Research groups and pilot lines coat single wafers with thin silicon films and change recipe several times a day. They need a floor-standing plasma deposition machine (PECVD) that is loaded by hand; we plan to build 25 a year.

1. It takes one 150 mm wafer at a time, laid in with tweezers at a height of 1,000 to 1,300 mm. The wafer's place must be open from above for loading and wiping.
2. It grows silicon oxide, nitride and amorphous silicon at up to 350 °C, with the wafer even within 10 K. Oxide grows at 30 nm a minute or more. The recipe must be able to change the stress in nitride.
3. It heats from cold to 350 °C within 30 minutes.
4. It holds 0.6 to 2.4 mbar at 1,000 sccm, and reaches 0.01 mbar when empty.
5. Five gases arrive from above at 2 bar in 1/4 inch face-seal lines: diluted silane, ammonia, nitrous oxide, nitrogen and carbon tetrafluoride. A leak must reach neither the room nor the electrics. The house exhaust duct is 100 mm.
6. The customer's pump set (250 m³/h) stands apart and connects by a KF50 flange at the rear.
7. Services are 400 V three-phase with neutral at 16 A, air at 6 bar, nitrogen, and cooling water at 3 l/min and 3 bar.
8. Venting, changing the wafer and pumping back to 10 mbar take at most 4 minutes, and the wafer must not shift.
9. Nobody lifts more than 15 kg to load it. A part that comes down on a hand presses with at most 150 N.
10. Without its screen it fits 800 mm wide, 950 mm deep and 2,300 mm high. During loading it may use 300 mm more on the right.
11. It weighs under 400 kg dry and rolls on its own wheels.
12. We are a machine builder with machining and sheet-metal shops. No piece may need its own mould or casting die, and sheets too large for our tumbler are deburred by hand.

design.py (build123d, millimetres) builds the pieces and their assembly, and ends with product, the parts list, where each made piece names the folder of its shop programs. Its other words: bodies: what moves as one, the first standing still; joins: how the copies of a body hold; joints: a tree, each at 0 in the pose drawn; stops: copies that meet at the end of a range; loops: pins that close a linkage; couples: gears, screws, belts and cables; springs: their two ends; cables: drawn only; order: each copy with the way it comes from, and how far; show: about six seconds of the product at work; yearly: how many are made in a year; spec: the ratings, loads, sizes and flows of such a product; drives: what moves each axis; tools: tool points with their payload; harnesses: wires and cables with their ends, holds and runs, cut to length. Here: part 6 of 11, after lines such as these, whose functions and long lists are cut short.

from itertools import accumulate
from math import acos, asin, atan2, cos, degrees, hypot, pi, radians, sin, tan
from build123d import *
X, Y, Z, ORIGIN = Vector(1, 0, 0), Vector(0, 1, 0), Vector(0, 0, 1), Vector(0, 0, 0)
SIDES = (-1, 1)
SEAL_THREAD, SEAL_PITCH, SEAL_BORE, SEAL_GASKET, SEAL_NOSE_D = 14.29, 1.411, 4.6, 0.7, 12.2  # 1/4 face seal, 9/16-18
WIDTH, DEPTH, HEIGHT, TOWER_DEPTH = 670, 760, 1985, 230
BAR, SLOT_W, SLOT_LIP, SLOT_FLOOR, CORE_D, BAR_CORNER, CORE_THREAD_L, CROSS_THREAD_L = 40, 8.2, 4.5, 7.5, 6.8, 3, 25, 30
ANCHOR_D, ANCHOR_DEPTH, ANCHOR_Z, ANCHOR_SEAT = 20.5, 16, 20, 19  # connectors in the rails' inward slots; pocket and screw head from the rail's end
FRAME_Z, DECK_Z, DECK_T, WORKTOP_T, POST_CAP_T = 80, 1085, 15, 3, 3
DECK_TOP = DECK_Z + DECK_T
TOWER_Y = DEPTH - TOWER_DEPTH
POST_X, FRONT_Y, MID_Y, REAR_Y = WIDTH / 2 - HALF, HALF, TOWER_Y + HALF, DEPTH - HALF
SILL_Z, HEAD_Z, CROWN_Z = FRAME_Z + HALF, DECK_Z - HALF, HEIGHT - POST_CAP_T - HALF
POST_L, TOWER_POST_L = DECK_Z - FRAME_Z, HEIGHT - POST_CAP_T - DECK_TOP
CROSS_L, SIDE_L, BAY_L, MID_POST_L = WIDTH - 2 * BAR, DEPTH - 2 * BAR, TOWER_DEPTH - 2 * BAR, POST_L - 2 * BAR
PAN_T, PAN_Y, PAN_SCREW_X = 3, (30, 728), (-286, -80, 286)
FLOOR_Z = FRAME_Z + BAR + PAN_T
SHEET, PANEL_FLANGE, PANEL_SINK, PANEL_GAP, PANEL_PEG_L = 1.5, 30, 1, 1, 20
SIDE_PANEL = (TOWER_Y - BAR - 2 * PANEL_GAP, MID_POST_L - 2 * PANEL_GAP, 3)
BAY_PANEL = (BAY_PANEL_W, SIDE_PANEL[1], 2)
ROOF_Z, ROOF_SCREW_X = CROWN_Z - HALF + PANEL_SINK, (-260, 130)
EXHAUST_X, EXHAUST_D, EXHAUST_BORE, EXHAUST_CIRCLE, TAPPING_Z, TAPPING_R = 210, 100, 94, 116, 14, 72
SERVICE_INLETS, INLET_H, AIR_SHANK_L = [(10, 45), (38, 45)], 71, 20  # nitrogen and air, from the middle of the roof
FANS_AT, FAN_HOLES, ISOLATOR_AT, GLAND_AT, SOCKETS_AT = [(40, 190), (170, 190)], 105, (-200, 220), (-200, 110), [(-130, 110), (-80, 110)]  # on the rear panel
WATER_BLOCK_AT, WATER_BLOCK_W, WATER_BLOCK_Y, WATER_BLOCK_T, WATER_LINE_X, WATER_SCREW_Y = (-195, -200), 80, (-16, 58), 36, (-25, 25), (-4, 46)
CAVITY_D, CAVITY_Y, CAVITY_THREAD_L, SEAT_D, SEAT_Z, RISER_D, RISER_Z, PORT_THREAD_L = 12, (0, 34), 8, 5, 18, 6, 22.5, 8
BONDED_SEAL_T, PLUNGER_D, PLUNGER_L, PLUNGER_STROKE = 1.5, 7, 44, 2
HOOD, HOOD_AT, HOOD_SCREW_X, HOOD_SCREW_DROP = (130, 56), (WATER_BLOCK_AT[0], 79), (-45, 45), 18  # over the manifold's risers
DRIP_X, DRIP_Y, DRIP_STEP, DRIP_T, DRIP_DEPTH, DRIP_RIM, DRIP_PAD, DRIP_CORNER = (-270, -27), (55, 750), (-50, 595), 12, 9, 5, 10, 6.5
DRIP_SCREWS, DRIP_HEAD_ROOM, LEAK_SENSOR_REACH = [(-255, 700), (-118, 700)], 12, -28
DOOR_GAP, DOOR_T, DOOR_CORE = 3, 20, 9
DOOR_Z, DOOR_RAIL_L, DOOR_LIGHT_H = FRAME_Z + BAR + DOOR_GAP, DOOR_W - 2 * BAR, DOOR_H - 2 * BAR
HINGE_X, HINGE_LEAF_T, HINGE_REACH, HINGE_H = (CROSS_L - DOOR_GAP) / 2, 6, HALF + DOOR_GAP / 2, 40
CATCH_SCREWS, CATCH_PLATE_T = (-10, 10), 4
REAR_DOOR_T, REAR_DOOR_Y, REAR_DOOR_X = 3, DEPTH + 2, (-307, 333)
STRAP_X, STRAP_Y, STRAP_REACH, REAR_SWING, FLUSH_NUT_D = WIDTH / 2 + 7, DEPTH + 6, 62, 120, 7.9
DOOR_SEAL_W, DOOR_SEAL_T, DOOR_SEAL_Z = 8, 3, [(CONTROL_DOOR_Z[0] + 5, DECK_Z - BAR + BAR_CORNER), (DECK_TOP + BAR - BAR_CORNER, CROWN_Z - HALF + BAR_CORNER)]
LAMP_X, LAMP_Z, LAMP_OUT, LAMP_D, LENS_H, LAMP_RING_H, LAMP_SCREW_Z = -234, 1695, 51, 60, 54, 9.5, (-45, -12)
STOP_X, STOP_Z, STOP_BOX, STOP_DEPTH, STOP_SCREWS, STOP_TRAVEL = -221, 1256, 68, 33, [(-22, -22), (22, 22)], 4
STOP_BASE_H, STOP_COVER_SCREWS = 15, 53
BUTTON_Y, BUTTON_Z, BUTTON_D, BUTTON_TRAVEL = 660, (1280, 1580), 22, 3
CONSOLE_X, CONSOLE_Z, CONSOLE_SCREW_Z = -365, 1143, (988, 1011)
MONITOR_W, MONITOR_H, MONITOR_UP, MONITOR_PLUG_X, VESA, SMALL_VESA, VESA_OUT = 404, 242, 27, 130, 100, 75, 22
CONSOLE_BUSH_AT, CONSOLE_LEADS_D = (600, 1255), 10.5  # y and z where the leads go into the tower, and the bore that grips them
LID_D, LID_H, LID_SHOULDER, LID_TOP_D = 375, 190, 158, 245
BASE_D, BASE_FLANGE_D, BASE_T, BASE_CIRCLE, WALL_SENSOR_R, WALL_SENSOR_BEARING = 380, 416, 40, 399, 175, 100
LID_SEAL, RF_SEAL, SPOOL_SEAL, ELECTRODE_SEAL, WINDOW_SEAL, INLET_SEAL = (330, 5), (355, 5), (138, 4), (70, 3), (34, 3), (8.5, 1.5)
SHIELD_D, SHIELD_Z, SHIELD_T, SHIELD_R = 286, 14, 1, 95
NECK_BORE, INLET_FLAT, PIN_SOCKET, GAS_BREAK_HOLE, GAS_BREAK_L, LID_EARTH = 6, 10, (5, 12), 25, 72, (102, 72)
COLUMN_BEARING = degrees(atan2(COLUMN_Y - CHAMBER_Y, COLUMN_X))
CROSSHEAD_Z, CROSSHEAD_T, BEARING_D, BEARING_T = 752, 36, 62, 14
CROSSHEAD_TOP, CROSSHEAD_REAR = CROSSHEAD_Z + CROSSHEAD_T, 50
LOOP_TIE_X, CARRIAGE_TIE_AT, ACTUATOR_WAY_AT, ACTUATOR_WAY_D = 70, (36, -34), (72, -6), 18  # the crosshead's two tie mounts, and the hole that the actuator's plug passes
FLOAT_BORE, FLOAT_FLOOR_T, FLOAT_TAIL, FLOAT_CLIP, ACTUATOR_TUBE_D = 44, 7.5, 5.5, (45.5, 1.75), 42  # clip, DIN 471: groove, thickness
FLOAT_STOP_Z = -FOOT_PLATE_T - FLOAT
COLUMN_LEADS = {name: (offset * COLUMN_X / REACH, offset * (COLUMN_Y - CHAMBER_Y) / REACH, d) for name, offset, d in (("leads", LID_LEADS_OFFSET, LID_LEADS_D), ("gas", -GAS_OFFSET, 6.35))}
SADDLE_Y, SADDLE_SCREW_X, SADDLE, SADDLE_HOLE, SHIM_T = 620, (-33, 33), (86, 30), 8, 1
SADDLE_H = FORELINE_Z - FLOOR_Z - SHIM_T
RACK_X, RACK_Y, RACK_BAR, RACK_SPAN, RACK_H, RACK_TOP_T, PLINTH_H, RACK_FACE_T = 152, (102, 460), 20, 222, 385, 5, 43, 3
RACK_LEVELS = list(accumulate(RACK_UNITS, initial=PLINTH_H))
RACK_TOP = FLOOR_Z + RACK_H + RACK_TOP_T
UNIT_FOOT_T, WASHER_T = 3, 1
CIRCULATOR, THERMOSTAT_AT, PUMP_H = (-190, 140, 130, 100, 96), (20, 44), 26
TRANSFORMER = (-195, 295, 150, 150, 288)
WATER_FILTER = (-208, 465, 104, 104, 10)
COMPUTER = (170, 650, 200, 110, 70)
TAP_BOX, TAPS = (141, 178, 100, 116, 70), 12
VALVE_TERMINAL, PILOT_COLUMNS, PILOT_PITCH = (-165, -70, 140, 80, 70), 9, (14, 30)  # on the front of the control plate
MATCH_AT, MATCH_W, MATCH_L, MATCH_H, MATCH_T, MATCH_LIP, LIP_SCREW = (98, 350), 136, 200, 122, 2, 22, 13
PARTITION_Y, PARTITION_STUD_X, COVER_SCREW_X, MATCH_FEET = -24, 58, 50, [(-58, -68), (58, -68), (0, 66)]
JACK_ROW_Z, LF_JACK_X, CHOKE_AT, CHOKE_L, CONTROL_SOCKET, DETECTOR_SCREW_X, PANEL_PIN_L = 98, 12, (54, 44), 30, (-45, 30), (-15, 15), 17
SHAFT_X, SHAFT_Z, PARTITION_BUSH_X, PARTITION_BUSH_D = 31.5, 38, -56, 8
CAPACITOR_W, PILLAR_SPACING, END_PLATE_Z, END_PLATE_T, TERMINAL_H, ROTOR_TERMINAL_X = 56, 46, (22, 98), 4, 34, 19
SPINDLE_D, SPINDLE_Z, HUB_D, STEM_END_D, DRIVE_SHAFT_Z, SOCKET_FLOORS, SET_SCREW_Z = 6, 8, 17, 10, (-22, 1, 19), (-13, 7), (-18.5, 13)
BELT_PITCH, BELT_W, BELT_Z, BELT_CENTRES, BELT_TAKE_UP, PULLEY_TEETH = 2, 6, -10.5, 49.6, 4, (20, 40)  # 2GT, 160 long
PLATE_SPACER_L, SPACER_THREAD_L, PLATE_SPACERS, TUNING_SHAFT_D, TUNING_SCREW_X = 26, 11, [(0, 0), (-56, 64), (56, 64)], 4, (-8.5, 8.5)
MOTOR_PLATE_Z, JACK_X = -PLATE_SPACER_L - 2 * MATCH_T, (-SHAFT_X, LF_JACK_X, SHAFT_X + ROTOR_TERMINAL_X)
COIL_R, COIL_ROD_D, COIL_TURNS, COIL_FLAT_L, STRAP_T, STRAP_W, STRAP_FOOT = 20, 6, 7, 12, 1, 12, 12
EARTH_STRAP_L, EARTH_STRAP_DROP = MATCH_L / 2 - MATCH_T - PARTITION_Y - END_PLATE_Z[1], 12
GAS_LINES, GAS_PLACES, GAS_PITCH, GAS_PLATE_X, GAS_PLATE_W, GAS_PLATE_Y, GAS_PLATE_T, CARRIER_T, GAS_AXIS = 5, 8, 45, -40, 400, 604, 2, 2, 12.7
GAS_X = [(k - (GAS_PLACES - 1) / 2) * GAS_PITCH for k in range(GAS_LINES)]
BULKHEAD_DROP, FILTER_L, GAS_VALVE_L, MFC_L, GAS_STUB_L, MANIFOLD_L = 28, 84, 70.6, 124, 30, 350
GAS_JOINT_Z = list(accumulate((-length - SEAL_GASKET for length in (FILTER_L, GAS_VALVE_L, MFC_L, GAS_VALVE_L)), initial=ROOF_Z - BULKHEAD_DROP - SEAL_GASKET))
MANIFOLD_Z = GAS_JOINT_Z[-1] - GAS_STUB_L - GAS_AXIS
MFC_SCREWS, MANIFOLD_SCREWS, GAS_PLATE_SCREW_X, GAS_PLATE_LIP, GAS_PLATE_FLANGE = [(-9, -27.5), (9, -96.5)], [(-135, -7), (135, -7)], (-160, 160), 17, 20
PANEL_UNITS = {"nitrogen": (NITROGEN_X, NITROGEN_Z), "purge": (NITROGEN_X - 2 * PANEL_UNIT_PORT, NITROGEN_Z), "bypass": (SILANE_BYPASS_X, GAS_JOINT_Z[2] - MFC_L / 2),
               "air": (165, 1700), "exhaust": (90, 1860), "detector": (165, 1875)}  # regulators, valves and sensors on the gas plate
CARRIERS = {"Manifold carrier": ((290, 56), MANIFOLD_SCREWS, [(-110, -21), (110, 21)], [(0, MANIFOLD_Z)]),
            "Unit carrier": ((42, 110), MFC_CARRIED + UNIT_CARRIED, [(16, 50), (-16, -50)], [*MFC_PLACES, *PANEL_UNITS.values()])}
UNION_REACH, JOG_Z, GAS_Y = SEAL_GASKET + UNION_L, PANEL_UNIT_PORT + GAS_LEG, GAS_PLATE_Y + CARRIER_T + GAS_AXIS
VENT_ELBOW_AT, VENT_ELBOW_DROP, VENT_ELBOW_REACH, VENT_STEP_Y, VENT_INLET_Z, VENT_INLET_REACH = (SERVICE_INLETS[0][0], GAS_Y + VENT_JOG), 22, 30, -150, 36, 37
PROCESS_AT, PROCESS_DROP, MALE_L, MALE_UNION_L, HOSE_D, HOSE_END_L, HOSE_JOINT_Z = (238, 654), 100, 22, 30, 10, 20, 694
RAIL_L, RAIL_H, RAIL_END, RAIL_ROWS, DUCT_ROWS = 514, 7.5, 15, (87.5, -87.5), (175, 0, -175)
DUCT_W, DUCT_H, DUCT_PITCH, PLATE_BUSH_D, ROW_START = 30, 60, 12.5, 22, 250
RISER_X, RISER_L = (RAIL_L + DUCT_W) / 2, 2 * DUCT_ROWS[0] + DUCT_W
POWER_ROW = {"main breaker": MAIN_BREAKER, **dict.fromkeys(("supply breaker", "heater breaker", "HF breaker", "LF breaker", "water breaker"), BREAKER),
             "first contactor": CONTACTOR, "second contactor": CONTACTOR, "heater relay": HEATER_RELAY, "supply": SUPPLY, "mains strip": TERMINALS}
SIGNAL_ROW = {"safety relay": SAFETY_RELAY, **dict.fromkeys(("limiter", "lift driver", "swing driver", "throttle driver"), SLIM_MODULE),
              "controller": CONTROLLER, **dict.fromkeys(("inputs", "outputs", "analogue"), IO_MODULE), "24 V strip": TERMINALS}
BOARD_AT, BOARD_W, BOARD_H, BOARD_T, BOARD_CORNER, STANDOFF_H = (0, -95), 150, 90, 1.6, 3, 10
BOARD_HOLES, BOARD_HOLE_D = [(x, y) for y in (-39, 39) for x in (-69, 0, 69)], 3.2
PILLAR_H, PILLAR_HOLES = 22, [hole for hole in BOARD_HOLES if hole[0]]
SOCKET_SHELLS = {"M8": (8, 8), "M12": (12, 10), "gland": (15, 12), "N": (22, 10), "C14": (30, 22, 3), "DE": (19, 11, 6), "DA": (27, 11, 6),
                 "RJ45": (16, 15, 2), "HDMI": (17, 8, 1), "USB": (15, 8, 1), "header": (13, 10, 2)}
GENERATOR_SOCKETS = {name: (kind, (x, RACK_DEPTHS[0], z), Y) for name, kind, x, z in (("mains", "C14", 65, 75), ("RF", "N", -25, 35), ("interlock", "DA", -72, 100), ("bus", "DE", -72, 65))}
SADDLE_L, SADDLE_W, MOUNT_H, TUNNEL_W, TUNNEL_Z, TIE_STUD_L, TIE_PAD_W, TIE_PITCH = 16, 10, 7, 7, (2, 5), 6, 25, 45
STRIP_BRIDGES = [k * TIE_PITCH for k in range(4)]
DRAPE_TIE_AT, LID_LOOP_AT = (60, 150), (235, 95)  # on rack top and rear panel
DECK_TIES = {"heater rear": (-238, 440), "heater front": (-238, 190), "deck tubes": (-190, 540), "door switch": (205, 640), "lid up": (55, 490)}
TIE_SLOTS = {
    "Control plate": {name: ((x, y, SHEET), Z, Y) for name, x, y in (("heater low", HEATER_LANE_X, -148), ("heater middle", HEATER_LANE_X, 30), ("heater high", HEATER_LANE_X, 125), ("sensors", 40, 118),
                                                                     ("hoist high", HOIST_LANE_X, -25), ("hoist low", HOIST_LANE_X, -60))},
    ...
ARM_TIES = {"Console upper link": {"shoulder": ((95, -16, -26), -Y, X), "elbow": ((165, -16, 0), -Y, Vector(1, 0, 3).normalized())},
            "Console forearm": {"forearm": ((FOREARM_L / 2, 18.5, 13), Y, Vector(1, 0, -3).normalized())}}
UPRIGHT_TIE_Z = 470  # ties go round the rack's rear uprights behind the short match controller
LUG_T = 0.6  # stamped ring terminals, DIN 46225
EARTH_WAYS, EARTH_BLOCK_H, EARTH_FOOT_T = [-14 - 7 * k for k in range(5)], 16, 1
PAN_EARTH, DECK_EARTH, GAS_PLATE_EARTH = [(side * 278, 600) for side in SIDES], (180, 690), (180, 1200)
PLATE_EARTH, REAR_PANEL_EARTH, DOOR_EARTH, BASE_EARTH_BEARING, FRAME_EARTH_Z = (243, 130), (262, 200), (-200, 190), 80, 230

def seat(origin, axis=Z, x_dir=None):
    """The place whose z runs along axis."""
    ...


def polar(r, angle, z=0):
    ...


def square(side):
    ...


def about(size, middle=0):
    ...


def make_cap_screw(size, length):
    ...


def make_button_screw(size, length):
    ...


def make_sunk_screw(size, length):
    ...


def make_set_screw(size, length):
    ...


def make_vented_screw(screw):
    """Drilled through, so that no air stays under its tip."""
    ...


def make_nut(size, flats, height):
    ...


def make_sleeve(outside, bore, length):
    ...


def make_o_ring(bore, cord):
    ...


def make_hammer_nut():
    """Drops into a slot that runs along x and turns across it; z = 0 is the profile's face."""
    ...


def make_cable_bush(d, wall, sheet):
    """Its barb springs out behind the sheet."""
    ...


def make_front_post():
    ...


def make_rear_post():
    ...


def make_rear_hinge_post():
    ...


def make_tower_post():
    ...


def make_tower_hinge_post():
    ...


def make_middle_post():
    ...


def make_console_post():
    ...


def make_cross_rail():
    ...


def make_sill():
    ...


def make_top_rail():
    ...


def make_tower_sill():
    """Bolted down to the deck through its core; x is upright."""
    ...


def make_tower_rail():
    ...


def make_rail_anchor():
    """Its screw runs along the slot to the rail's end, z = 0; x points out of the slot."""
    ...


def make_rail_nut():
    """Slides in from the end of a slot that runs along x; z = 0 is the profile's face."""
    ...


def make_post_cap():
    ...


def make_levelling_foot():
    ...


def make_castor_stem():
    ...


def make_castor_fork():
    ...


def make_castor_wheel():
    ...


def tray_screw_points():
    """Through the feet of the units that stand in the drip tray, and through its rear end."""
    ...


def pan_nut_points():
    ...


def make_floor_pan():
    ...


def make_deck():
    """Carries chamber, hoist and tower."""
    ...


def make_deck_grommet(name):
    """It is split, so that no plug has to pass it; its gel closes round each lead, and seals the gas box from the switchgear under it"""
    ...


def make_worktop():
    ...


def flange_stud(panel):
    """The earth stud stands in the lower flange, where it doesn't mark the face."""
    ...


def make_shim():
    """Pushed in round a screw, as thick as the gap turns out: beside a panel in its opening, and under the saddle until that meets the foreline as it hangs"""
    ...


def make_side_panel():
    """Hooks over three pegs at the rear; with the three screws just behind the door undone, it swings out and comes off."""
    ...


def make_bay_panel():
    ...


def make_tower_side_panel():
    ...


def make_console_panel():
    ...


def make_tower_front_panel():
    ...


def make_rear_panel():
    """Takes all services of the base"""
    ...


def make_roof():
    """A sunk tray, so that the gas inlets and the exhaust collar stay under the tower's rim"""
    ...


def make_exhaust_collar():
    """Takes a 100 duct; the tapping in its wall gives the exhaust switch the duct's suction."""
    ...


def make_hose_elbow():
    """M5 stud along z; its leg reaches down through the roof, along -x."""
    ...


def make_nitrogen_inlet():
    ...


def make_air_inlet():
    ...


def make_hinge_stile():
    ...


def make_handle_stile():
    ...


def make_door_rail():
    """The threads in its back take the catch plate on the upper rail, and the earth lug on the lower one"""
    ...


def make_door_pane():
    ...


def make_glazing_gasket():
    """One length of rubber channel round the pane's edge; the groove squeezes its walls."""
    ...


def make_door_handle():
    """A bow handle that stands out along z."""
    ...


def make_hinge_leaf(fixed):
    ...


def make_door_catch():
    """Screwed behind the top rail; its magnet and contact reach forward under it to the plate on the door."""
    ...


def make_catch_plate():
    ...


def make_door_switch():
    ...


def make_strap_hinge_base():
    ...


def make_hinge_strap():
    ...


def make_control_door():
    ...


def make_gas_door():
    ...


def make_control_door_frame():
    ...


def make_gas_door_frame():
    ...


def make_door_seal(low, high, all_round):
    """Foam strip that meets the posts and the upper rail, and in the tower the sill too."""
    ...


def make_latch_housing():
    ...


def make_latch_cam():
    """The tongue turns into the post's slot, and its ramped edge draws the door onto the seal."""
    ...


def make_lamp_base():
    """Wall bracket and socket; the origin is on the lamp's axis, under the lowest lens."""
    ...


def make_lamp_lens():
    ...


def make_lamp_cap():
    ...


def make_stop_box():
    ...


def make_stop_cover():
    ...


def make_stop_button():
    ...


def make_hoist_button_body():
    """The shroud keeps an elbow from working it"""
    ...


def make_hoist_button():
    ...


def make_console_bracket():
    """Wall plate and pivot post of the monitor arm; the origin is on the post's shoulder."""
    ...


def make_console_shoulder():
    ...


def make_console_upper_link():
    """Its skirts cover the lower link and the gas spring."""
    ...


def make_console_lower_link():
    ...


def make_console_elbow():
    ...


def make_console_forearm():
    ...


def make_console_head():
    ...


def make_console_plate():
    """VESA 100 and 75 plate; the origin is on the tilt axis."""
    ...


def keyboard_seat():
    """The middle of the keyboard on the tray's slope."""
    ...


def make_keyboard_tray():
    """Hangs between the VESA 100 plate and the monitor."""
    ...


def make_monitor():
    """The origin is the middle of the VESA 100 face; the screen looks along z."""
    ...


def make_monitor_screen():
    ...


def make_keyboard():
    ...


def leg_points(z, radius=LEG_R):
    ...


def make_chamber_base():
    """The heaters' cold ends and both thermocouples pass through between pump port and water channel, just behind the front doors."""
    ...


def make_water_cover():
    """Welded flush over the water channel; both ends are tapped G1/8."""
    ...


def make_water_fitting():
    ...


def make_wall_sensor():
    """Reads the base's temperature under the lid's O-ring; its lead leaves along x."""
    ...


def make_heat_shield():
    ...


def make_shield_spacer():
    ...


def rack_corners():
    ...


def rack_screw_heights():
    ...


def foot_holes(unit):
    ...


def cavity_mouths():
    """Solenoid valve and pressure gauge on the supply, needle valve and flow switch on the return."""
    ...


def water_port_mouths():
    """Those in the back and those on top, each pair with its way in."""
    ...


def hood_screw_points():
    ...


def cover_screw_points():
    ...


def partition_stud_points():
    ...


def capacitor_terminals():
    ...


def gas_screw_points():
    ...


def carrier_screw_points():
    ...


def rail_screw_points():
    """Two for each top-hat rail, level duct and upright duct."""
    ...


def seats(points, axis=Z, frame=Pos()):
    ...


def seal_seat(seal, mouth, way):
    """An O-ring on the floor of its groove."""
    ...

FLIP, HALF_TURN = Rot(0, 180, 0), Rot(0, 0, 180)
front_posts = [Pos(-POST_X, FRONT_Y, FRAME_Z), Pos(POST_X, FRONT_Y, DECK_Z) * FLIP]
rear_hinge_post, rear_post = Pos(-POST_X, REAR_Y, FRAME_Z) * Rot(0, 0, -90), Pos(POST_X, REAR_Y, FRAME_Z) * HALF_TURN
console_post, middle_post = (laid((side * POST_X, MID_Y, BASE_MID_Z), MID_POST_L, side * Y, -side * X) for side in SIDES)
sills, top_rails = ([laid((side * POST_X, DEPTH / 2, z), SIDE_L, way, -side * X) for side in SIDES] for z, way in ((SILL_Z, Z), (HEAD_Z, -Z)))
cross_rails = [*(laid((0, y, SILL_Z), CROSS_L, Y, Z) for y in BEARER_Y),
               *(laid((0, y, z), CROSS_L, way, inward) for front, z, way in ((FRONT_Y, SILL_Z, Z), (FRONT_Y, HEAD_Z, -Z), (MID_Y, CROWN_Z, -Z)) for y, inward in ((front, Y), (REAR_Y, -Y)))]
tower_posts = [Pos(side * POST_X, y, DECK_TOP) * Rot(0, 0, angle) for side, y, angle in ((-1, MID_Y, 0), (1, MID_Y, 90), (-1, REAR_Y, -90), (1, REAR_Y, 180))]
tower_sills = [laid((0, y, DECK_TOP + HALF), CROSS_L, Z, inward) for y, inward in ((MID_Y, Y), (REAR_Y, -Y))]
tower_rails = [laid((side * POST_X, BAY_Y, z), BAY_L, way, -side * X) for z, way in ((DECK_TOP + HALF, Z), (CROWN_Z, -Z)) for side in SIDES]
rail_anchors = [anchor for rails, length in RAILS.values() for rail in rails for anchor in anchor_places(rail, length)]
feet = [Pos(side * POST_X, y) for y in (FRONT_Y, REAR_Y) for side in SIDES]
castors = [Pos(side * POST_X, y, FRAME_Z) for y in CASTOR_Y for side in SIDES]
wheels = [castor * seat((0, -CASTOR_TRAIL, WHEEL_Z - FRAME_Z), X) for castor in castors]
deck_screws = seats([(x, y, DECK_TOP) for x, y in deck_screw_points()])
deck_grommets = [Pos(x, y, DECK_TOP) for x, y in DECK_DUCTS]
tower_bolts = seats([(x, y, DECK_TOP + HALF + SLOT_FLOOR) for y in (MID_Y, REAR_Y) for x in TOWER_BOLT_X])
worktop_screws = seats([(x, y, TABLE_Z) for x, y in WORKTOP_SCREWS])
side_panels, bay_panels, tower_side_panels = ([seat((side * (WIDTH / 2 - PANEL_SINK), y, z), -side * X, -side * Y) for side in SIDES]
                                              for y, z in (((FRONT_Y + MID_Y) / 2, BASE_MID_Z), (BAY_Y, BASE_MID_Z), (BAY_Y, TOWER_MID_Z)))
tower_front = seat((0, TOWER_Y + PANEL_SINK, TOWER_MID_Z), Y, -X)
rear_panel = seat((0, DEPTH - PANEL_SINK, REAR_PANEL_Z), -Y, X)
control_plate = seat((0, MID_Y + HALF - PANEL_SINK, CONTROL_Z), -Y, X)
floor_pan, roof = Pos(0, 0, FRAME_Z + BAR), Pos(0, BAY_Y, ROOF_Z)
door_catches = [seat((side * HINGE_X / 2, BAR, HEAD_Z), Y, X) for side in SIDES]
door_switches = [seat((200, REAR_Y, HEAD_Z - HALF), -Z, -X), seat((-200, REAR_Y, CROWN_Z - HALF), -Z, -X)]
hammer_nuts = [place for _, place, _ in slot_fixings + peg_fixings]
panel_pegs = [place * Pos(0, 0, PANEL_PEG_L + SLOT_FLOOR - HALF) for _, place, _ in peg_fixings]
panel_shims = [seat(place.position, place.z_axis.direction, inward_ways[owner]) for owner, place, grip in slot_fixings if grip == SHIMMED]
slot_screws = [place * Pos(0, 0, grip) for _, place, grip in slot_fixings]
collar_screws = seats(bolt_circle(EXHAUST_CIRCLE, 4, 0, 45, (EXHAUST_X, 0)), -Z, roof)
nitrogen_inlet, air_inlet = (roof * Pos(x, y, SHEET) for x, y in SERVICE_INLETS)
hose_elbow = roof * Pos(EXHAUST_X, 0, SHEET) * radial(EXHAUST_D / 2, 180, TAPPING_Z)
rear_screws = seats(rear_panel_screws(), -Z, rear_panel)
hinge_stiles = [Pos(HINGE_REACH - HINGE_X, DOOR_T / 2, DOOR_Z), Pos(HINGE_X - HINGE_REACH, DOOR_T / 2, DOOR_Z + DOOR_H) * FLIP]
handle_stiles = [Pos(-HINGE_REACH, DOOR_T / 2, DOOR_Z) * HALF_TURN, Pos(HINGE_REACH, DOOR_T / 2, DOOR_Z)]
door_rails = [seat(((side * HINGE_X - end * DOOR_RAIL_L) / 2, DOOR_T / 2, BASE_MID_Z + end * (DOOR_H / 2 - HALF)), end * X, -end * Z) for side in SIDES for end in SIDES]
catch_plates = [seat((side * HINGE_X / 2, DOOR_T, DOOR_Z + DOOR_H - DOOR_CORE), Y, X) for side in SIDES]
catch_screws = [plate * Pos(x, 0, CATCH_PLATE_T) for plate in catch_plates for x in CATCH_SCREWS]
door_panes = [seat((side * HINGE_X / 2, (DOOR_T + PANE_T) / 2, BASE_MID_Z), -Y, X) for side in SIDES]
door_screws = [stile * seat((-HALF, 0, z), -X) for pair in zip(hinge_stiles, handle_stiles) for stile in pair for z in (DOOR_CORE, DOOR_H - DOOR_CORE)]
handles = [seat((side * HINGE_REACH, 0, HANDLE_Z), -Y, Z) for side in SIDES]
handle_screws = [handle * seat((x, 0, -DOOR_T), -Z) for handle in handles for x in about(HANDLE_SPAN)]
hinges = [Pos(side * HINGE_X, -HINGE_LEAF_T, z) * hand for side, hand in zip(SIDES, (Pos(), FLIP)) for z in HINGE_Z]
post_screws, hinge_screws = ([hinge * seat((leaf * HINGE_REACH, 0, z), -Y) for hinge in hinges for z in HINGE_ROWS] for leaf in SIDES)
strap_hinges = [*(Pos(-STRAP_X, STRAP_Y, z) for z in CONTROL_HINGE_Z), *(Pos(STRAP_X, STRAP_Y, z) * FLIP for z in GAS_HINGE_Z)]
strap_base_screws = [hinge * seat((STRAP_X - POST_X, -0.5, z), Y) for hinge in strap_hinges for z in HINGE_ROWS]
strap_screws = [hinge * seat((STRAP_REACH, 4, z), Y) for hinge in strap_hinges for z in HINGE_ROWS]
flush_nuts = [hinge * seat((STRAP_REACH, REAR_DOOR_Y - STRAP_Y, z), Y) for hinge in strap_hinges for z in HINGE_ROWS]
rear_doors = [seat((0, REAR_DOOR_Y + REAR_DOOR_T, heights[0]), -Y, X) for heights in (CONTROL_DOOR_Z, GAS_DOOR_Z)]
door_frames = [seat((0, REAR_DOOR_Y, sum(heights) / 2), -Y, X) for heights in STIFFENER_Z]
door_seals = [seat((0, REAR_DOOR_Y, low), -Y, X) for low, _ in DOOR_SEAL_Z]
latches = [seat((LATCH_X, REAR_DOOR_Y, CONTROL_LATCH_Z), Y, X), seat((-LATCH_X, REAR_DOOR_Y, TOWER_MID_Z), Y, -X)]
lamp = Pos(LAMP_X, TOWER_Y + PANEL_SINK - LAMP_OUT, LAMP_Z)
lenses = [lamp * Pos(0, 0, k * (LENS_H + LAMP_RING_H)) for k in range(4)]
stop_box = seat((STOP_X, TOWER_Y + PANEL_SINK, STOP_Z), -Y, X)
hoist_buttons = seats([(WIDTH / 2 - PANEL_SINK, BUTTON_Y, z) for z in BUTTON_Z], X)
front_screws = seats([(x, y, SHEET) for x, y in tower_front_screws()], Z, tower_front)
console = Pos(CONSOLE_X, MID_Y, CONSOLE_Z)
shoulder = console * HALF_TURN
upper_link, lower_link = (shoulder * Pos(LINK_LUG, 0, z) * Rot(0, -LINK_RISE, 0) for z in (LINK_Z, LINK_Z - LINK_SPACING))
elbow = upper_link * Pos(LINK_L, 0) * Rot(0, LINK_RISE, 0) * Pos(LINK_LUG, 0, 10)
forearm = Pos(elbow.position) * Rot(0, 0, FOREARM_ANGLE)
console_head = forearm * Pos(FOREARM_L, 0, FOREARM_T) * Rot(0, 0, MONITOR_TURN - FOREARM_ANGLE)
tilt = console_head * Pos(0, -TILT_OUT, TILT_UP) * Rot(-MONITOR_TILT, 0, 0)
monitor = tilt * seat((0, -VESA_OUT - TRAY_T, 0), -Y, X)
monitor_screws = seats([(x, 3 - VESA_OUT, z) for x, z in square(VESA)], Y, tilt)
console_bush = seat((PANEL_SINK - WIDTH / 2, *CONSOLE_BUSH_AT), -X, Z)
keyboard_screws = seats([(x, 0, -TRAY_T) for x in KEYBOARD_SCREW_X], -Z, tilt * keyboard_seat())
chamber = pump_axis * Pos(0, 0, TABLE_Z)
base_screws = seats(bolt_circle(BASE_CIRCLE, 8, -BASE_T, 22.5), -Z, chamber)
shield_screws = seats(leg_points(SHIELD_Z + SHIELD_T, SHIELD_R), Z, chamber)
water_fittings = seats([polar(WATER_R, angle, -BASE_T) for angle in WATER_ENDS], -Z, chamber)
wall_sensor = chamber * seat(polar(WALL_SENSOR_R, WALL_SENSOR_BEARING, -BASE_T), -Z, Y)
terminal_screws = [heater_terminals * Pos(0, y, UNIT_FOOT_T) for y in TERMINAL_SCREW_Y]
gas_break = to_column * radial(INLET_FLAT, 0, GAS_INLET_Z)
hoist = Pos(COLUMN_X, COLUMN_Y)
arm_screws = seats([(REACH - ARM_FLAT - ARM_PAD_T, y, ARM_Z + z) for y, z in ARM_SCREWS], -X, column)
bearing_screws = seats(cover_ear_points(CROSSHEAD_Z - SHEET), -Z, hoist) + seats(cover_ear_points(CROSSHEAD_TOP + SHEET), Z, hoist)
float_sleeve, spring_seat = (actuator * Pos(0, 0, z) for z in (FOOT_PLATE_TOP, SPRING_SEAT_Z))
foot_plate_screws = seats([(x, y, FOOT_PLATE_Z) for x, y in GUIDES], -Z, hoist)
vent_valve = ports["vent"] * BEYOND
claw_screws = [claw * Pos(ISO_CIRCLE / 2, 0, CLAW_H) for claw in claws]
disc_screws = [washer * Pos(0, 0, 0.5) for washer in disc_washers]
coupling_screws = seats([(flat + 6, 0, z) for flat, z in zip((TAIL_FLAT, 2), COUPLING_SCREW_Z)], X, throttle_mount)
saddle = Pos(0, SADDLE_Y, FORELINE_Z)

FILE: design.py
saddle_screws = seats([(x, 0, SADDLE_H) for x in SADDLE_SCREW_X], Z, saddle)
saddle_shims = [seat((x, SADDLE_Y, FLOOR_Z), Z, -Y) for x in SADDLE_SCREW_X]

# RF rack and utilities
floor, rack_top, plate_front = Pos(0, 0, FLOOR_Z), Pos(0, 0, RACK_TOP), control_plate * Pos(0, 0, SHEET)
rack = floor * Pos(RACK_X, sum(RACK_Y) / 2)
rack_front = floor * Pos(RACK_X, RACK_Y[0] - RACK_BAR / 2)
rack_bays = [rack_front * Pos(0, 0, z) for z in RACK_LEVELS]
rack_screws = [*seats([(x, y, -PAN_T) for x, y in rack_corners()], -Z, floor), *seats(rack_corners(), Z, rack_top)]
plinth_screws = [floor * seat((RACK_X + side * (RACK_SPAN + RACK_BAR) / 2, y, PLINTH_H / 2), side * X) for side in SIDES for y in RACK_Y]
ear_screws = seats([(x, -RACK_FACE_T, z) for z in rack_screw_heights() for x in about(RACK_SPAN)], -Y, rack_front)
tray_top = floor * Pos(0, 0, DRIP_T)
FOOTED = [(floor, COMPUTER), (rack_top, TAP_BOX), (plate_front, VALVE_TERMINAL)]
circulator, transformer, water_filter = (tray_top * Pos(*unit[:2]) for unit in (CIRCULATOR, TRANSFORMER, WATER_FILTER))
computer, tap_box, valve_terminal = (ground * Pos(*unit[:2]) for ground, unit in FOOTED)
network = rack_top * Pos(*MATCH_AT)
unit_screws = [*(ground * Pos(x, y, UNIT_FOOT_T + WASHER_T * (unit is VALVE_TERMINAL)) for ground, unit in FOOTED for x, y in foot_holes(unit)), *(network * Pos(x, y, MATCH_T) for x, y in MATCH_FEET), *terminal_screws]
unit_washers = [plate_front * Pos(x, y, UNIT_FOOT_T) for x, y in foot_holes(VALVE_TERMINAL)]
circulator_top, thermostat = circulator * Pos(10, 0, CIRCULATOR[4]), circulator * seat((THERMOSTAT_AT[0], -CIRCULATOR[3] / 2, THERMOSTAT_AT[1]), -Y, X)
tap_knob = tap_box * seat((0, -TAP_BOX[3] / 2, TAP_BOX[4] / 2), -Y, X) * Rot(0, 0, 75)

# Water
water_block = rear_panel * Pos(*WATER_BLOCK_AT, SHEET)
cavities = [water_block * Pos(mouth) for mouth in cavity_mouths()]
water_solenoid, water_gauge, needle_valve, flow_switch = (cavity * Pos(0, 0, BONDED_SEAL_T) for cavity in cavities)
water_plunger = water_block * Pos(WATER_LINE_X[0], 0, SEAT_Z + PLUNGER_STROKE)
water_ports, water_risers = (seats(mouths, -way, water_block) for mouths, way in water_port_mouths())
splash_hood = rear_panel * seat((*HOOD_AT, SHEET + HOOD[1] / 2), -Y, X)
hood_nuts = [screw * Pos(0, 0, SHEET) for screw in seats(hood_screw_points(), Y, splash_hood)]
tray_rims = [tray_top * Pos(*point) for point in DRIP_SCREWS]
tray_screws = [*(tray_top * Pos(x, y, UNIT_FOOT_T) for x, y in tray_screw_points()[:-2]), tray_rims[0], tray_rims[1] * Pos(0, 0, 2)]
fans = [rear_panel * Pos(x, y, SHEET) for x, y in FANS_AT]
mains_gland, pump_socket, network_socket = seats([GLAND_AT, *SOCKETS_AT], -Z, rear_panel)

# Matching network: load on the left, tune on the right, both half meshed
tuner = network * seat((0, PARTITION_Y, SHAFT_Z), Y, -X)
capacitors = [tuner * Pos(-side * SHAFT_X, 0) for side in SIDES]
rotors = [capacitors[0], capacitors[1] * HALF_TURN]
motor_axes = [capacitor * Pos(0, BELT_CENTRES) * Rot(0, 0, 90 + 90 * side) for side, capacitor in zip(SIDES, capacitors)]
ON_MOTOR_PLATE = Pos(0, 0, MOTOR_PLATE_Z)
tuning_motors, potentiometers = ([place * ON_MOTOR_PLATE for place in places] for places in (motor_axes, capacitors))
tuning_set_screws = [*(rotor * seat((HUB_D / 2, 0, z), X) for z in SET_SCREW_Z for rotor in rotors), *(axis * seat((HUB_D / 2 - 1, 0, SET_SCREW_Z[0]), X) for axis in motor_axes)]
(coil_start, load_terminal, earth_terminal), (_, coil_end, tune_terminal) = ([Pos((capacitor * Pos(point)).position) for point in capacitor_terminals()] for capacitor in capacitors)
match_coil = tuner * seat((0, TERMINAL_H + 0.2 * COIL_ROD_D + COIL_R, sum(END_PLATE_Z) / 2), -X, -Y)
strap_screw, strap_nut = (earth_terminal * seat((0, EARTH_STRAP_L + y, -EARTH_STRAP_DROP), way) for y, way in ((MATCH_T, Y), (-STRAP_T, -Y)))
hf_inlet, lf_inlet, rf_outlet, control_socket = (network * seat((x, MATCH_L / 2, z), Y, X) for x, z in (*((x, JACK_ROW_Z) for x in JACK_X), CONTROL_SOCKET))
INSIDE_WALL, choke = FLIP * Pos(0, 0, MATCH_T), tuner * Pos(-CHOKE_AT[0], CHOKE_AT[1])
match_screws = [*(capacitor * seat((x, y, -MATCH_T), -Z) for capacitor in capacitors for x, y in square(PILLAR_SPACING)), *seats(PLATE_SPACERS, Z, tuner), *seats(PLATE_SPACERS, -Z, tuner * ON_MOTOR_PLATE),
                choke * INSIDE_WALL, *(network * Pos(x, y, MATCH_H + MATCH_T) for x, y in cover_screw_points()), strap_screw]
tuner_screws = [*(motor * Pos(x, 0, MATCH_T) for motor in tuning_motors for x in TUNING_SCREW_X), *(post * Pos(0, 0, STRAP_T) for post in (load_terminal, tune_terminal)),
                *(hf_inlet * Pos(x, 0) for x in DETECTOR_SCREW_X), earth_terminal * Pos(0, 0, STRAP_T)]

# Gas panel
gas_axis = Pos(GAS_PLATE_X, GAS_Y)
gas_levels = [[gas_axis * Pos(x, 0, z) for x in GAS_X] for z in GAS_JOINT_Z]
branch_valves = [gas_levels[level][-1] for level in (1, 3)]
manifold_stubs = [*gas_levels[-1], *(gas_axis * seat((side * (MANIFOLD_L / 2 + GAS_STUB_L), 0, MANIFOLD_Z), side * X) for side in SIDES)]
final_valve = seat(manifold_stubs[-1].position + SEAL_GASKET * X, -X, Z)
vent_elbow = Pos(*VENT_ELBOW_AT, DECK_Z - VENT_ELBOW_DROP)
line_ends = {**{f"gas {k}": gas_axis * Pos(x, 0, ROOF_Z + SHEET + 22) for k, x in enumerate(GAS_X, 1)}, "purge": manifold_stubs[-2], "process": final_valve * seat(-GAS_VALVE_L * Z, -Z),
             "nitrogen": nitrogen_inlet * seat(-(SHEET + BULKHEAD_DROP) * Z, -Z), "over deck": Pos(*VENT_ELBOW_AT, DECK_TOP + BULKHEAD_DROP),
             "under deck": vent_elbow * seat(VENT_ELBOW_REACH * X, X), "vent": vent_valve * seat((0, VENT_INLET_REACH, VENT_INLET_Z), Y, X), "lid": gas_break * Pos(0, 0, GAS_BREAK_L),
             "deck bulkhead": Pos(*PROCESS_AT, DECK_TOP + MALE_L)}
hose_ends = {"column": hoist * seat((*COLUMN_LEADS["gas"][:2], HOSE_JOINT_Z), -Z), "deck": seat((*PROCESS_AT, DECK_Z - BULKHEAD_DROP), -Z)}
gasketed_ends = {name: end for name, end in (line_ends | hose_ends).items() if name != "vent"}  # the vent's gasket is its orifice
gas_gaskets = [*(place for level in gas_levels for place in level), *gasketed_ends.values(), manifold_stubs[-1]]
bulkhead_nuts = [*seats([(x, 0, ROOF_Z) for x in GAS_X], -Z, gas_axis), roof * seat(SERVICE_INLETS[0], -Z), Pos(*VENT_ELBOW_AT, DECK_TOP), seat((*PROCESS_AT, DECK_Z), -Z)]
gas_screws = seats([(x, -GAS_AXIS - CARRIER_T, z) for x, z in gas_screw_points()], -Y, gas_axis)
gas_plate_screws = seats([(GAS_PLATE_X + x, GAS_PLATE_Y + y, z) for y, z in ((GAS_PLATE_LIP, DECK_TOP + GAS_PLATE_T), (-GAS_PLATE_LIP, ROOF_Z + SHEET)) for x in GAS_PLATE_SCREW_X])
gas_plate = Pos(GAS_PLATE_X, GAS_PLATE_Y)
panel_units = {name: gas_plate * Pos(x, CARRIER_T, z) for name, (x, z) in PANEL_UNITS.items()}
carriers = {name: [gas_plate * seat((x, CARRIER_T, z), -Y, X) for x, z in places] for name, (*_, places) in CARRIERS.items()}
carrier_screws, carrier_nuts = (seats([(x, y, z) for x, z in carrier_screw_points()], way, gas_plate) for y, way in ((CARRIER_T, Y), (-GAS_PLATE_T, -Y)))
unit_middles = {name: place * Pos(0, GAS_AXIS) for name, place in panel_units.items()}

# Switchgear
din_rails, ducts = ([control_plate * Pos(0, y) * FLIP for y in rows] for rows in (RAIL_ROWS, DUCT_ROWS))
risers = [control_plate * Pos(side * RISER_X, 0) * FLIP * Rot(0, 0, -90 * side) for side in SIDES]
din_screws = seats([(x, y, -1) for x, y in rail_screw_points()], -Z, control_plate)
devices = {name: rail * Pos(ROW_START - end + size[0] / 2, 0, RAIL_H) for rail, row in zip(din_rails, (POWER_ROW, SIGNAL_ROW)) for (name, size), end in zip(row.items(), accumulate(size[0] + 3 for size in row.values()))}
DEVICE_SIZES = POWER_ROW | SIGNAL_ROW
board = control_plate * Pos(*BOARD_AT, STANDOFF_H)
board_screws = [*(board * Pos(*hole, BOARD_T) for hole in BOARD_HOLES if hole not in PILLAR_HOLES), *(board * Pos(*hole, BOARD_T + PILLAR_H + SHEET) for hole in PILLAR_HOLES)]

# Earth points: studs with the sheet's thickness and screws, each with x toward its wire
earth_studs = [*((panel * flange_stud(size), SHEET) for panels, size in ((side_panels, SIDE_PANEL), (bay_panels, BAY_PANEL)) for panel in panels),
               (plate_front * seat(PLATE_EARTH, -Z, -X), SHEET), (rear_panel * seat(REAR_PANEL_EARTH, Z, -Y), SHEET),
               *((door * seat((hand * DOOR_EARTH[0], DOOR_EARTH[1]), Z, Y), REAR_DOOR_T) for door, hand in zip(rear_doors, (1, -1)))]
earth_screws = [*(floor * seat(point, Z, -Y) for point in PAN_EARTH), seat((*DECK_EARTH, DECK_Z), -Z, -Y), gas_plate * seat((GAS_PLATE_EARTH[0], 0, GAS_PLATE_EARTH[1]), Y, X),
                chamber * seat(polar(WALL_SENSOR_R, BASE_EARTH_BEARING, -BASE_T), -Z, Y), *(seat((side * (HINGE_X / 2 + CATCH_SCREWS[1]), DOOR_T, DOOR_Z + DOOR_CORE), Y, side * X) for side in SIDES),
                chamber * seat(polar(*LID_EARTH, LID_H), Z, polar(1, COLUMN_BEARING))]
earth_lugs = [stud * Pos(0, 0, sheet) for stud, sheet in earth_studs] + earth_screws

# Plugs and tie mounts: z out of the face that carries them, x along the bundle
cable_plugs = [jack * Pos(0, 0, SOCKET_SHELLS["N"][1]) for jack in (hf_inlet, lf_inlet, rf_outlet, *(bay * seat(*GENERATOR_SOCKETS["RF"][1:]) for bay in rack_bays[:2]))]
SKIN_X, rear_inside = WIDTH / 2 - PANEL_SINK - SHEET, rear_panel * Pos(0, 0, SHEET)
tie_mounts = {
    "Slot tie mount": {**{f"left post {k}": seat((-CROSS_L / 2, MID_Y, z), X, Z) for k, z in enumerate((550, 380, 210), 1)},
                       **{f"right post {k}": seat((CROSS_L / 2, MID_Y, z), -X, Z) for k, z in enumerate((520, 320), 1)},
                       **{f"top rail {k}": seat((-CROSS_L / 2, y, HEAD_Z), X, Y) for k, y in enumerate((505, 320, 160), 1)},
                       **{f"front rail {k}": seat((x, BAR, HEAD_Z), Y, X) for k, x in enumerate((-215, 85), 1)},
                       "door earth": seat((-CROSS_L / 2, 680, HEAD_Z), X, Y)},
    "Stud tie mount": {"hoist loop": hoist * seat((LOOP_TIE_X, CROSSHEAD_REAR, CROSSHEAD_Z + CROSSHEAD_T / 2), Y, Z), "carriage": hoist * seat((*CARRIAGE_TIE_AT, CROSSHEAD_Z), -Z, polar(1, 45)),
                       **{name: seat((*place, DECK_Z), -Z, Y) for name, place in DECK_TIES.items()},
                       "drape": rack_top * seat(DRAPE_TIE_AT, Z, Y), "lid loop": rear_inside * seat(LID_LOOP_AT, Z, polar(1, 150))},
    "Tie strip": {**{f"{hand} door": seat((side * (HINGE_X - HINGE_REACH), DOOR_T, 190), Y, Z) for hand, side in zip(("left", "right"), SIDES)},
                  **{name: network * seat((x, -STRIP_BRIDGES[-1] / 2, MATCH_H + MATCH_T), Z, Y) for name, x in (("match top", -32), ("match coax", 30))},
                  **{name: seat((-SKIN_X, 690, z), X, Z) for name, z in (("lower tubes", 1350), ("upper tubes", 1560))}, "gas door switch": seat((-SKIN_X, 650, 1740), X, Z),
                  **{name: seat((SKIN_X, 600, z), -X, Z) for name, z in (("lower button", 1190), ("upper button", 1490))},
                  **{name: seat((SKIN_X, 685, z), -X, Z) for name, z in (("lower bay", 380), ("upper bay", 770))},
                  **{name: rear_inside * seat(place, Z, -Y) for name, place in (("water", (-55, 10)), ("computer", (60, 65)))},
                  "lamp": seat((LAMP_X, TOWER_Y + PANEL_SINK + SHEET, 1370), Y, Z)},
}
tie_grounds = {"Control plate": control_plate, "Gas plate": gas_plate * Pos(0, 0, DECK_TOP), "Floor pan": floor_pan, "Rack top": rack * Pos(0, 0, RACK_H), "Console upper link": upper_link, "Console forearm": forearm}
tie_seats = {**{name: place * Pos(0, 0, MOUNT_H) for places in tie_mounts.values() for name, place in places.items()},
             **{name: tie_grounds[piece] * seat(*place) * Pos(0, 0, MOUNT_H * (piece in ARM_TIES)) for piece, places in (TIE_SLOTS | ARM_TIES).items() for name, place in places.items()},
             "left upright": seat((RACK_X - RACK_SPAN / 2, RACK_Y[1] + RACK_BAR / 2, UPRIGHT_TIE_Z), Y, Z), "right upright": seat((RACK_X + (RACK_SPAN + RACK_BAR) / 2, RACK_Y[1], UPRIGHT_TIE_Z - 30), X, Z)}

# Clinch nuts stand behind their sheets
clinch_nuts = [*seats(foot_holes(VALVE_TERMINAL), -Z, control_plate),
               *(face * seat(-GAS_PLATE_T * Z, -Z) for face in (earth_screws[3], *(screw * Pos(0, 0, -SHEET) for screw in gas_plate_screws[2:]))),
               *seats(pan_nut_points(), -Z, floor_pan), *(screw * seat(-(RACK_BAR + PAN_T) * Z, -Z) for screw in plinth_screws), rear_panel * seat(LID_LOOP_AT, -Z)]
saddle_nuts, din_nuts = seats([(x, SADDLE_Y) for x in SADDLE_SCREW_X], -Z, floor_pan), seats(rail_screw_points(), Z, plate_front)

# A standard part that serves in several places is one item of the parts list, numbered on through its uses
COMMON_PARTS = {
    "Button screw M3x6": {"Disc screw": disc_screws, "DIN screw": din_screws, "Board screw": board_screws, "Tuner screw": tuner_screws},
    "Button screw M3x8": {"Bearing screw": bearing_screws, "Coil screw": [post * Pos(0, 0, 0.4 * COIL_ROD_D) for post in (coil_start, coil_end)]},
    "Button screw M4x10": {"Rear screw": rear_screws, "Collar screw": collar_screws, "Match screw": match_screws},
    "Button screw M4x12": {"Monitor screw": monitor_screws, "Keyboard screw": keyboard_screws},
    "Button screw M5x10": {"Tower front screw": front_screws, "Gas plate screw": gas_plate_screws, "Earth screw": [lug * Pos(0, 0, EARTH_FOOT_T if k < 2 else LUG_T) for k, lug in enumerate(earth_screws)]},
    "Button screw M5x12": {"Slot screw": slot_screws, "Ear screw": ear_screws},
    "Cap screw M8x35": {"Base screw": base_screws, "Arm screw": arm_screws, "Claw screw": claw_screws},
    "Hexagon screw M10x35": {"Foot plate screw": foot_plate_screws, "Float screw": [float_sleeve * seat((FLOAT_STOP_Z - FLOAT_TAIL) * Z, -Z)]},
    "Set screw M3x6": {"Shaft set screw": coupling_screws, "Tuning set screw": tuning_set_screws},
    "Nut M4": {"Partition nut": [*(network * Pos(x, y, 2 * MATCH_T) for x, y in partition_stud_points()), strap_nut], "Hood nut": hood_nuts},
    "Thin nut M16": {"Latch nut": [latch * Pos(0, 0, REAR_DOOR_T) for latch in latches], "Gland nut": [*(rear_panel * Pos(x, y, SHEET) for x, y in SOCKETS_AT), control_socket * INSIDE_WALL]},
}


def all_uses(name):
    return [place for places in COMMON_PARTS[name].values() for place in places]


def devices_of(size):
    return [place for name, place in devices.items() if DEVICE_SIZES[name] == size]


def copies(piece, places):
    return [place * piece for place in places]


if __name__ == "__main__":
    assembly = Compound(children=[
        *copies(make_front_post(), front_posts),  # Front post
        rear_post * make_rear_post(),  # Rear post-1
        rear_hinge_post * make_rear_hinge_post(),  # Rear hinge post-1
        middle_post * make_middle_post(),  # Middle post-1
        console_post * make_console_post(),  # Console post-1
        *copies(make_sill(), sills),  # Sill
        *copies(make_top_rail(), top_rails),  # Top rail
        *copies(make_cross_rail(), cross_rails),  # Cross rail
        *copies(make_tower_post(), tower_posts[:3]),  # Tower post
        tower_posts[3] * make_tower_hinge_post(),  # Tower hinge post-1
        *copies(make_tower_sill(), tower_sills),  # Tower sill
        *copies(make_tower_rail(), tower_rails),  # Tower rail
        *copies(make_rail_anchor(), rail_anchors),  # Rail anchor
        *copies(make_button_screw(8, 30), [anchor * Pos(0, 0, ANCHOR_SEAT) for anchor in rail_anchors]),  # Rail screw
        *copies(make_rail_nut(), rail_anchors),  # Rail nut
        *copies(make_cap_screw(6, 40), tower_bolts),  # Tower bolt
        *copies(make_post_cap(), [post * Pos(0, 0, TOWER_POST_L) for post in tower_posts]),  # Post cap
        *copies(make_levelling_foot(), feet),  # Levelling foot
        *copies(make_nut(10, 16, 5), [foot * Pos(0, 0, FRAME_Z - 5) for foot in feet]),  # Foot nut
        *copies(make_castor_stem(), castors),  # Castor stem
        *copies(make_castor_fork(), castors),  # Castor fork
        *copies(make_castor_wheel(), wheels),  # Castor wheel
        floor_pan * make_floor_pan(),  # Floor pan-1
        Pos(0, 0, DECK_Z) * make_deck(),  # Deck-1
        *copies(make_sunk_screw(10, 30), deck_screws),  # Deck screw
        deck_grommets[0] * make_deck_grommet("Left deck grommet"),  # Left deck grommet-1
        *copies(make_deck_grommet("Right deck grommet"), deck_grommets[1:3]),  # Right deck grommet
        deck_grommets[3] * make_deck_grommet("Pilot deck grommet"),  # Pilot deck grommet-1
        Pos(0, 0, DECK_TOP) * make_worktop(),  # Worktop-1
        *copies(make_sunk_screw(3, 10), worktop_screws),  # Worktop screw

        *copies(make_side_panel(), side_panels),  # Side panel
        *copies(make_bay_panel(), bay_panels),  # Bay panel
        tower_side_panels[0] * make_console_panel(),  # Console panel-1
        tower_side_panels[1] * make_tower_side_panel(),  # Tower side panel-1
        tower_front * make_tower_front_panel(),  # Tower front panel-1
        rear_panel * make_rear_panel(),  # Rear panel-1
        roof * make_roof(),  # Roof-1
        *copies(make_hammer_nut(), hammer_nuts),  # Hammer nut
        *copies(make_shim(), panel_shims + saddle_shims),  # Shim
        *copies(make_set_screw(5, PANEL_PEG_L), panel_pegs),  # Panel peg
        roof * Pos(EXHAUST_X, 0, SHEET) * make_exhaust_collar(),  # Exhaust collar-1
        hose_elbow * make_hose_elbow(),  # Hose elbow-1
        nitrogen_inlet * make_nitrogen_inlet(),  # Nitrogen inlet-1
        air_inlet * make_air_inlet(),  # Air inlet-1
        roof * seat(SERVICE_INLETS[1], -Z) * make_nut(14, 21, 7),  # Inlet nut-1

        *copies(make_hinge_stile(), hinge_stiles),  # Hinge stile
        *copies(make_handle_stile(), handle_stiles),  # Handle stile
        *copies(make_door_rail(), door_rails),  # Door rail
        *copies(make_door_pane(), door_panes),  # Door pane
        *copies(make_glazing_gasket(), door_panes),  # Glazing gasket
        *copies(make_sunk_screw(6, 55), door_screws),  # Door screw
        *copies(make_door_handle(), handles),  # Door handle
        *copies(make_button_screw(6, 30), handle_screws),  # Handle screw
        *copies(make_hinge_leaf(fixed=True), hinges),  # Frame leaf
        *copies(make_hinge_leaf(fixed=False), hinges),  # Door leaf
        *copies(make_sunk_screw(5, 12), hinge_screws),  # Hinge screw
        *copies(make_sunk_screw(5, 20), post_screws + strap_base_screws),  # Post screw
        *copies(make_door_catch(), door_catches),  # Door catch
        *copies(make_catch_plate(), catch_plates),  # Catch plate
        *copies(make_sunk_screw(5, 12), catch_screws),  # Catch screw
        rear_doors[0] * make_control_door(),  # Control door-1
        rear_doors[1] * make_gas_door(),  # Gas door-1
        door_frames[0] * make_control_door_frame(),  # Control door frame-1
        door_frames[1] * make_gas_door_frame(),  # Gas door frame-1
        door_seals[0] * make_door_seal(*DOOR_SEAL_Z[0], all_round=False),  # Control door seal-1
        door_seals[1] * make_door_seal(*DOOR_SEAL_Z[1], all_round=True),  # Gas door seal-1

        *copies(make_sleeve(FLUSH_NUT_D + 0.05, 5, REAR_DOOR_T), flush_nuts),  # Flush nut
        *copies(make_strap_hinge_base(), strap_hinges),  # Strap hinge base
        *copies(make_hinge_strap(), strap_hinges),  # Hinge strap
        *copies(make_sunk_screw(5, 8), strap_screws),  # Strap screw
        *copies(make_latch_housing(), latches),  # Latch housing
        *copies(make_latch_cam(), latches),  # Latch cam
        *copies(make_door_switch(), door_switches),  # Door switch

        lamp * make_lamp_base(),  # Lamp base-1
        lenses[0] * make_lamp_lens(),  # Blue lamp-1
        lenses[1] * make_lamp_lens(),  # Green lamp-1
        lenses[2] * make_lamp_lens(),  # Amber lamp-1
        lenses[3] * make_lamp_lens(),  # Red lamp-1
        *copies(make_sleeve(LAMP_D + 1, LAMP_D - 10, LAMP_RING_H), [lens * Pos(0, 0, LENS_H) for lens in lenses[:3]]),  # Lamp coupling
        lenses[3] * Pos(0, 0, LENS_H) * make_lamp_cap(),  # Lamp cap-1
        stop_box * make_stop_box(),  # Stop box-1
        stop_box * make_stop_cover(),  # Stop cover-1
        *copies(make_button_screw(3, 20), [stop_box * Pos(x, y, STOP_DEPTH - 3) for x, y in square(STOP_COVER_SCREWS)]),  # Stop cover screw
        stop_box * Pos(0, 0, STOP_DEPTH + 8 + STOP_TRAVEL) * make_stop_button(),  # Stop button-1
        *copies(make_hoist_button_body(), hoist_buttons),  # Hoist button body
        *copies(make_hoist_button(), hoist_buttons),  # Hoist button
        *copies(make_nut(BUTTON_D, 27, 5), [button * FLIP * Pos(0, 0, SHEET) for button in hoist_buttons]),  # Button nut

        console * make_console_bracket(),  # Console bracket-1
        *copies(make_sunk_screw(8, 35), seats([(-WIDTH / 2 - 8, MID_Y, z) for z in CONSOLE_SCREW_Z], -X)),  # Console screw
        shoulder * make_console_shoulder(),  # Console shoulder-1
        upper_link * make_console_upper_link(),  # Console upper link-1
        lower_link * make_console_lower_link(),  # Console lower link-1
        elbow * make_console_elbow(),  # Console elbow-1
        forearm * make_console_forearm(),  # Console forearm-1
        console_head * make_console_head(),  # Console head-1
        tilt * make_console_plate(),  # Console plate-1
        tilt * make_keyboard_tray(),  # Keyboard tray-1
        monitor * make_monitor(),  # Monitor-1
        monitor * Pos(0, MONITOR_UP + 3, 38) * make_monitor_screen(),  # Monitor screen-1
        tilt * keyboard_seat() * make_keyboard(),  # Keyboard-1
        console_bush * make_cable_bush(PLATE_BUSH_D, (PLATE_BUSH_D - CONSOLE_LEADS_D) / 2, SHEET),  # Console grommet-1

        chamber * make_chamber_base(),  # Chamber base-1
        chamber * Pos(0, 0, -BASE_T) * make_water_cover(),  # Water cover-1
        *copies(make_water_fitting(), water_fittings + water_ports + water_risers),  # Water fitting
        wall_sensor * make_wall_sensor(),  # Wall sensor-1
        chamber * seal_seat(LID_SEAL, ORIGIN, -Z) * make_o_ring(*LID_SEAL),  # Lid O-ring-1
        chamber * seal_seat(RF_SEAL, ORIGIN, -Z) * make_o_ring(*RF_SEAL),  # RF contact seal-1
        *copies(make_shield_spacer(), seats(leg_points(0, SHIELD_R), Z, chamber)),  # Shield spacer
        chamber * Pos(0, 0, SHIELD_Z) * make_heat_shield(),  # Heat shield-1
        *copies(make_vented_screw(make_button_screw(4, 25)), shield_screws),  # Shield screw
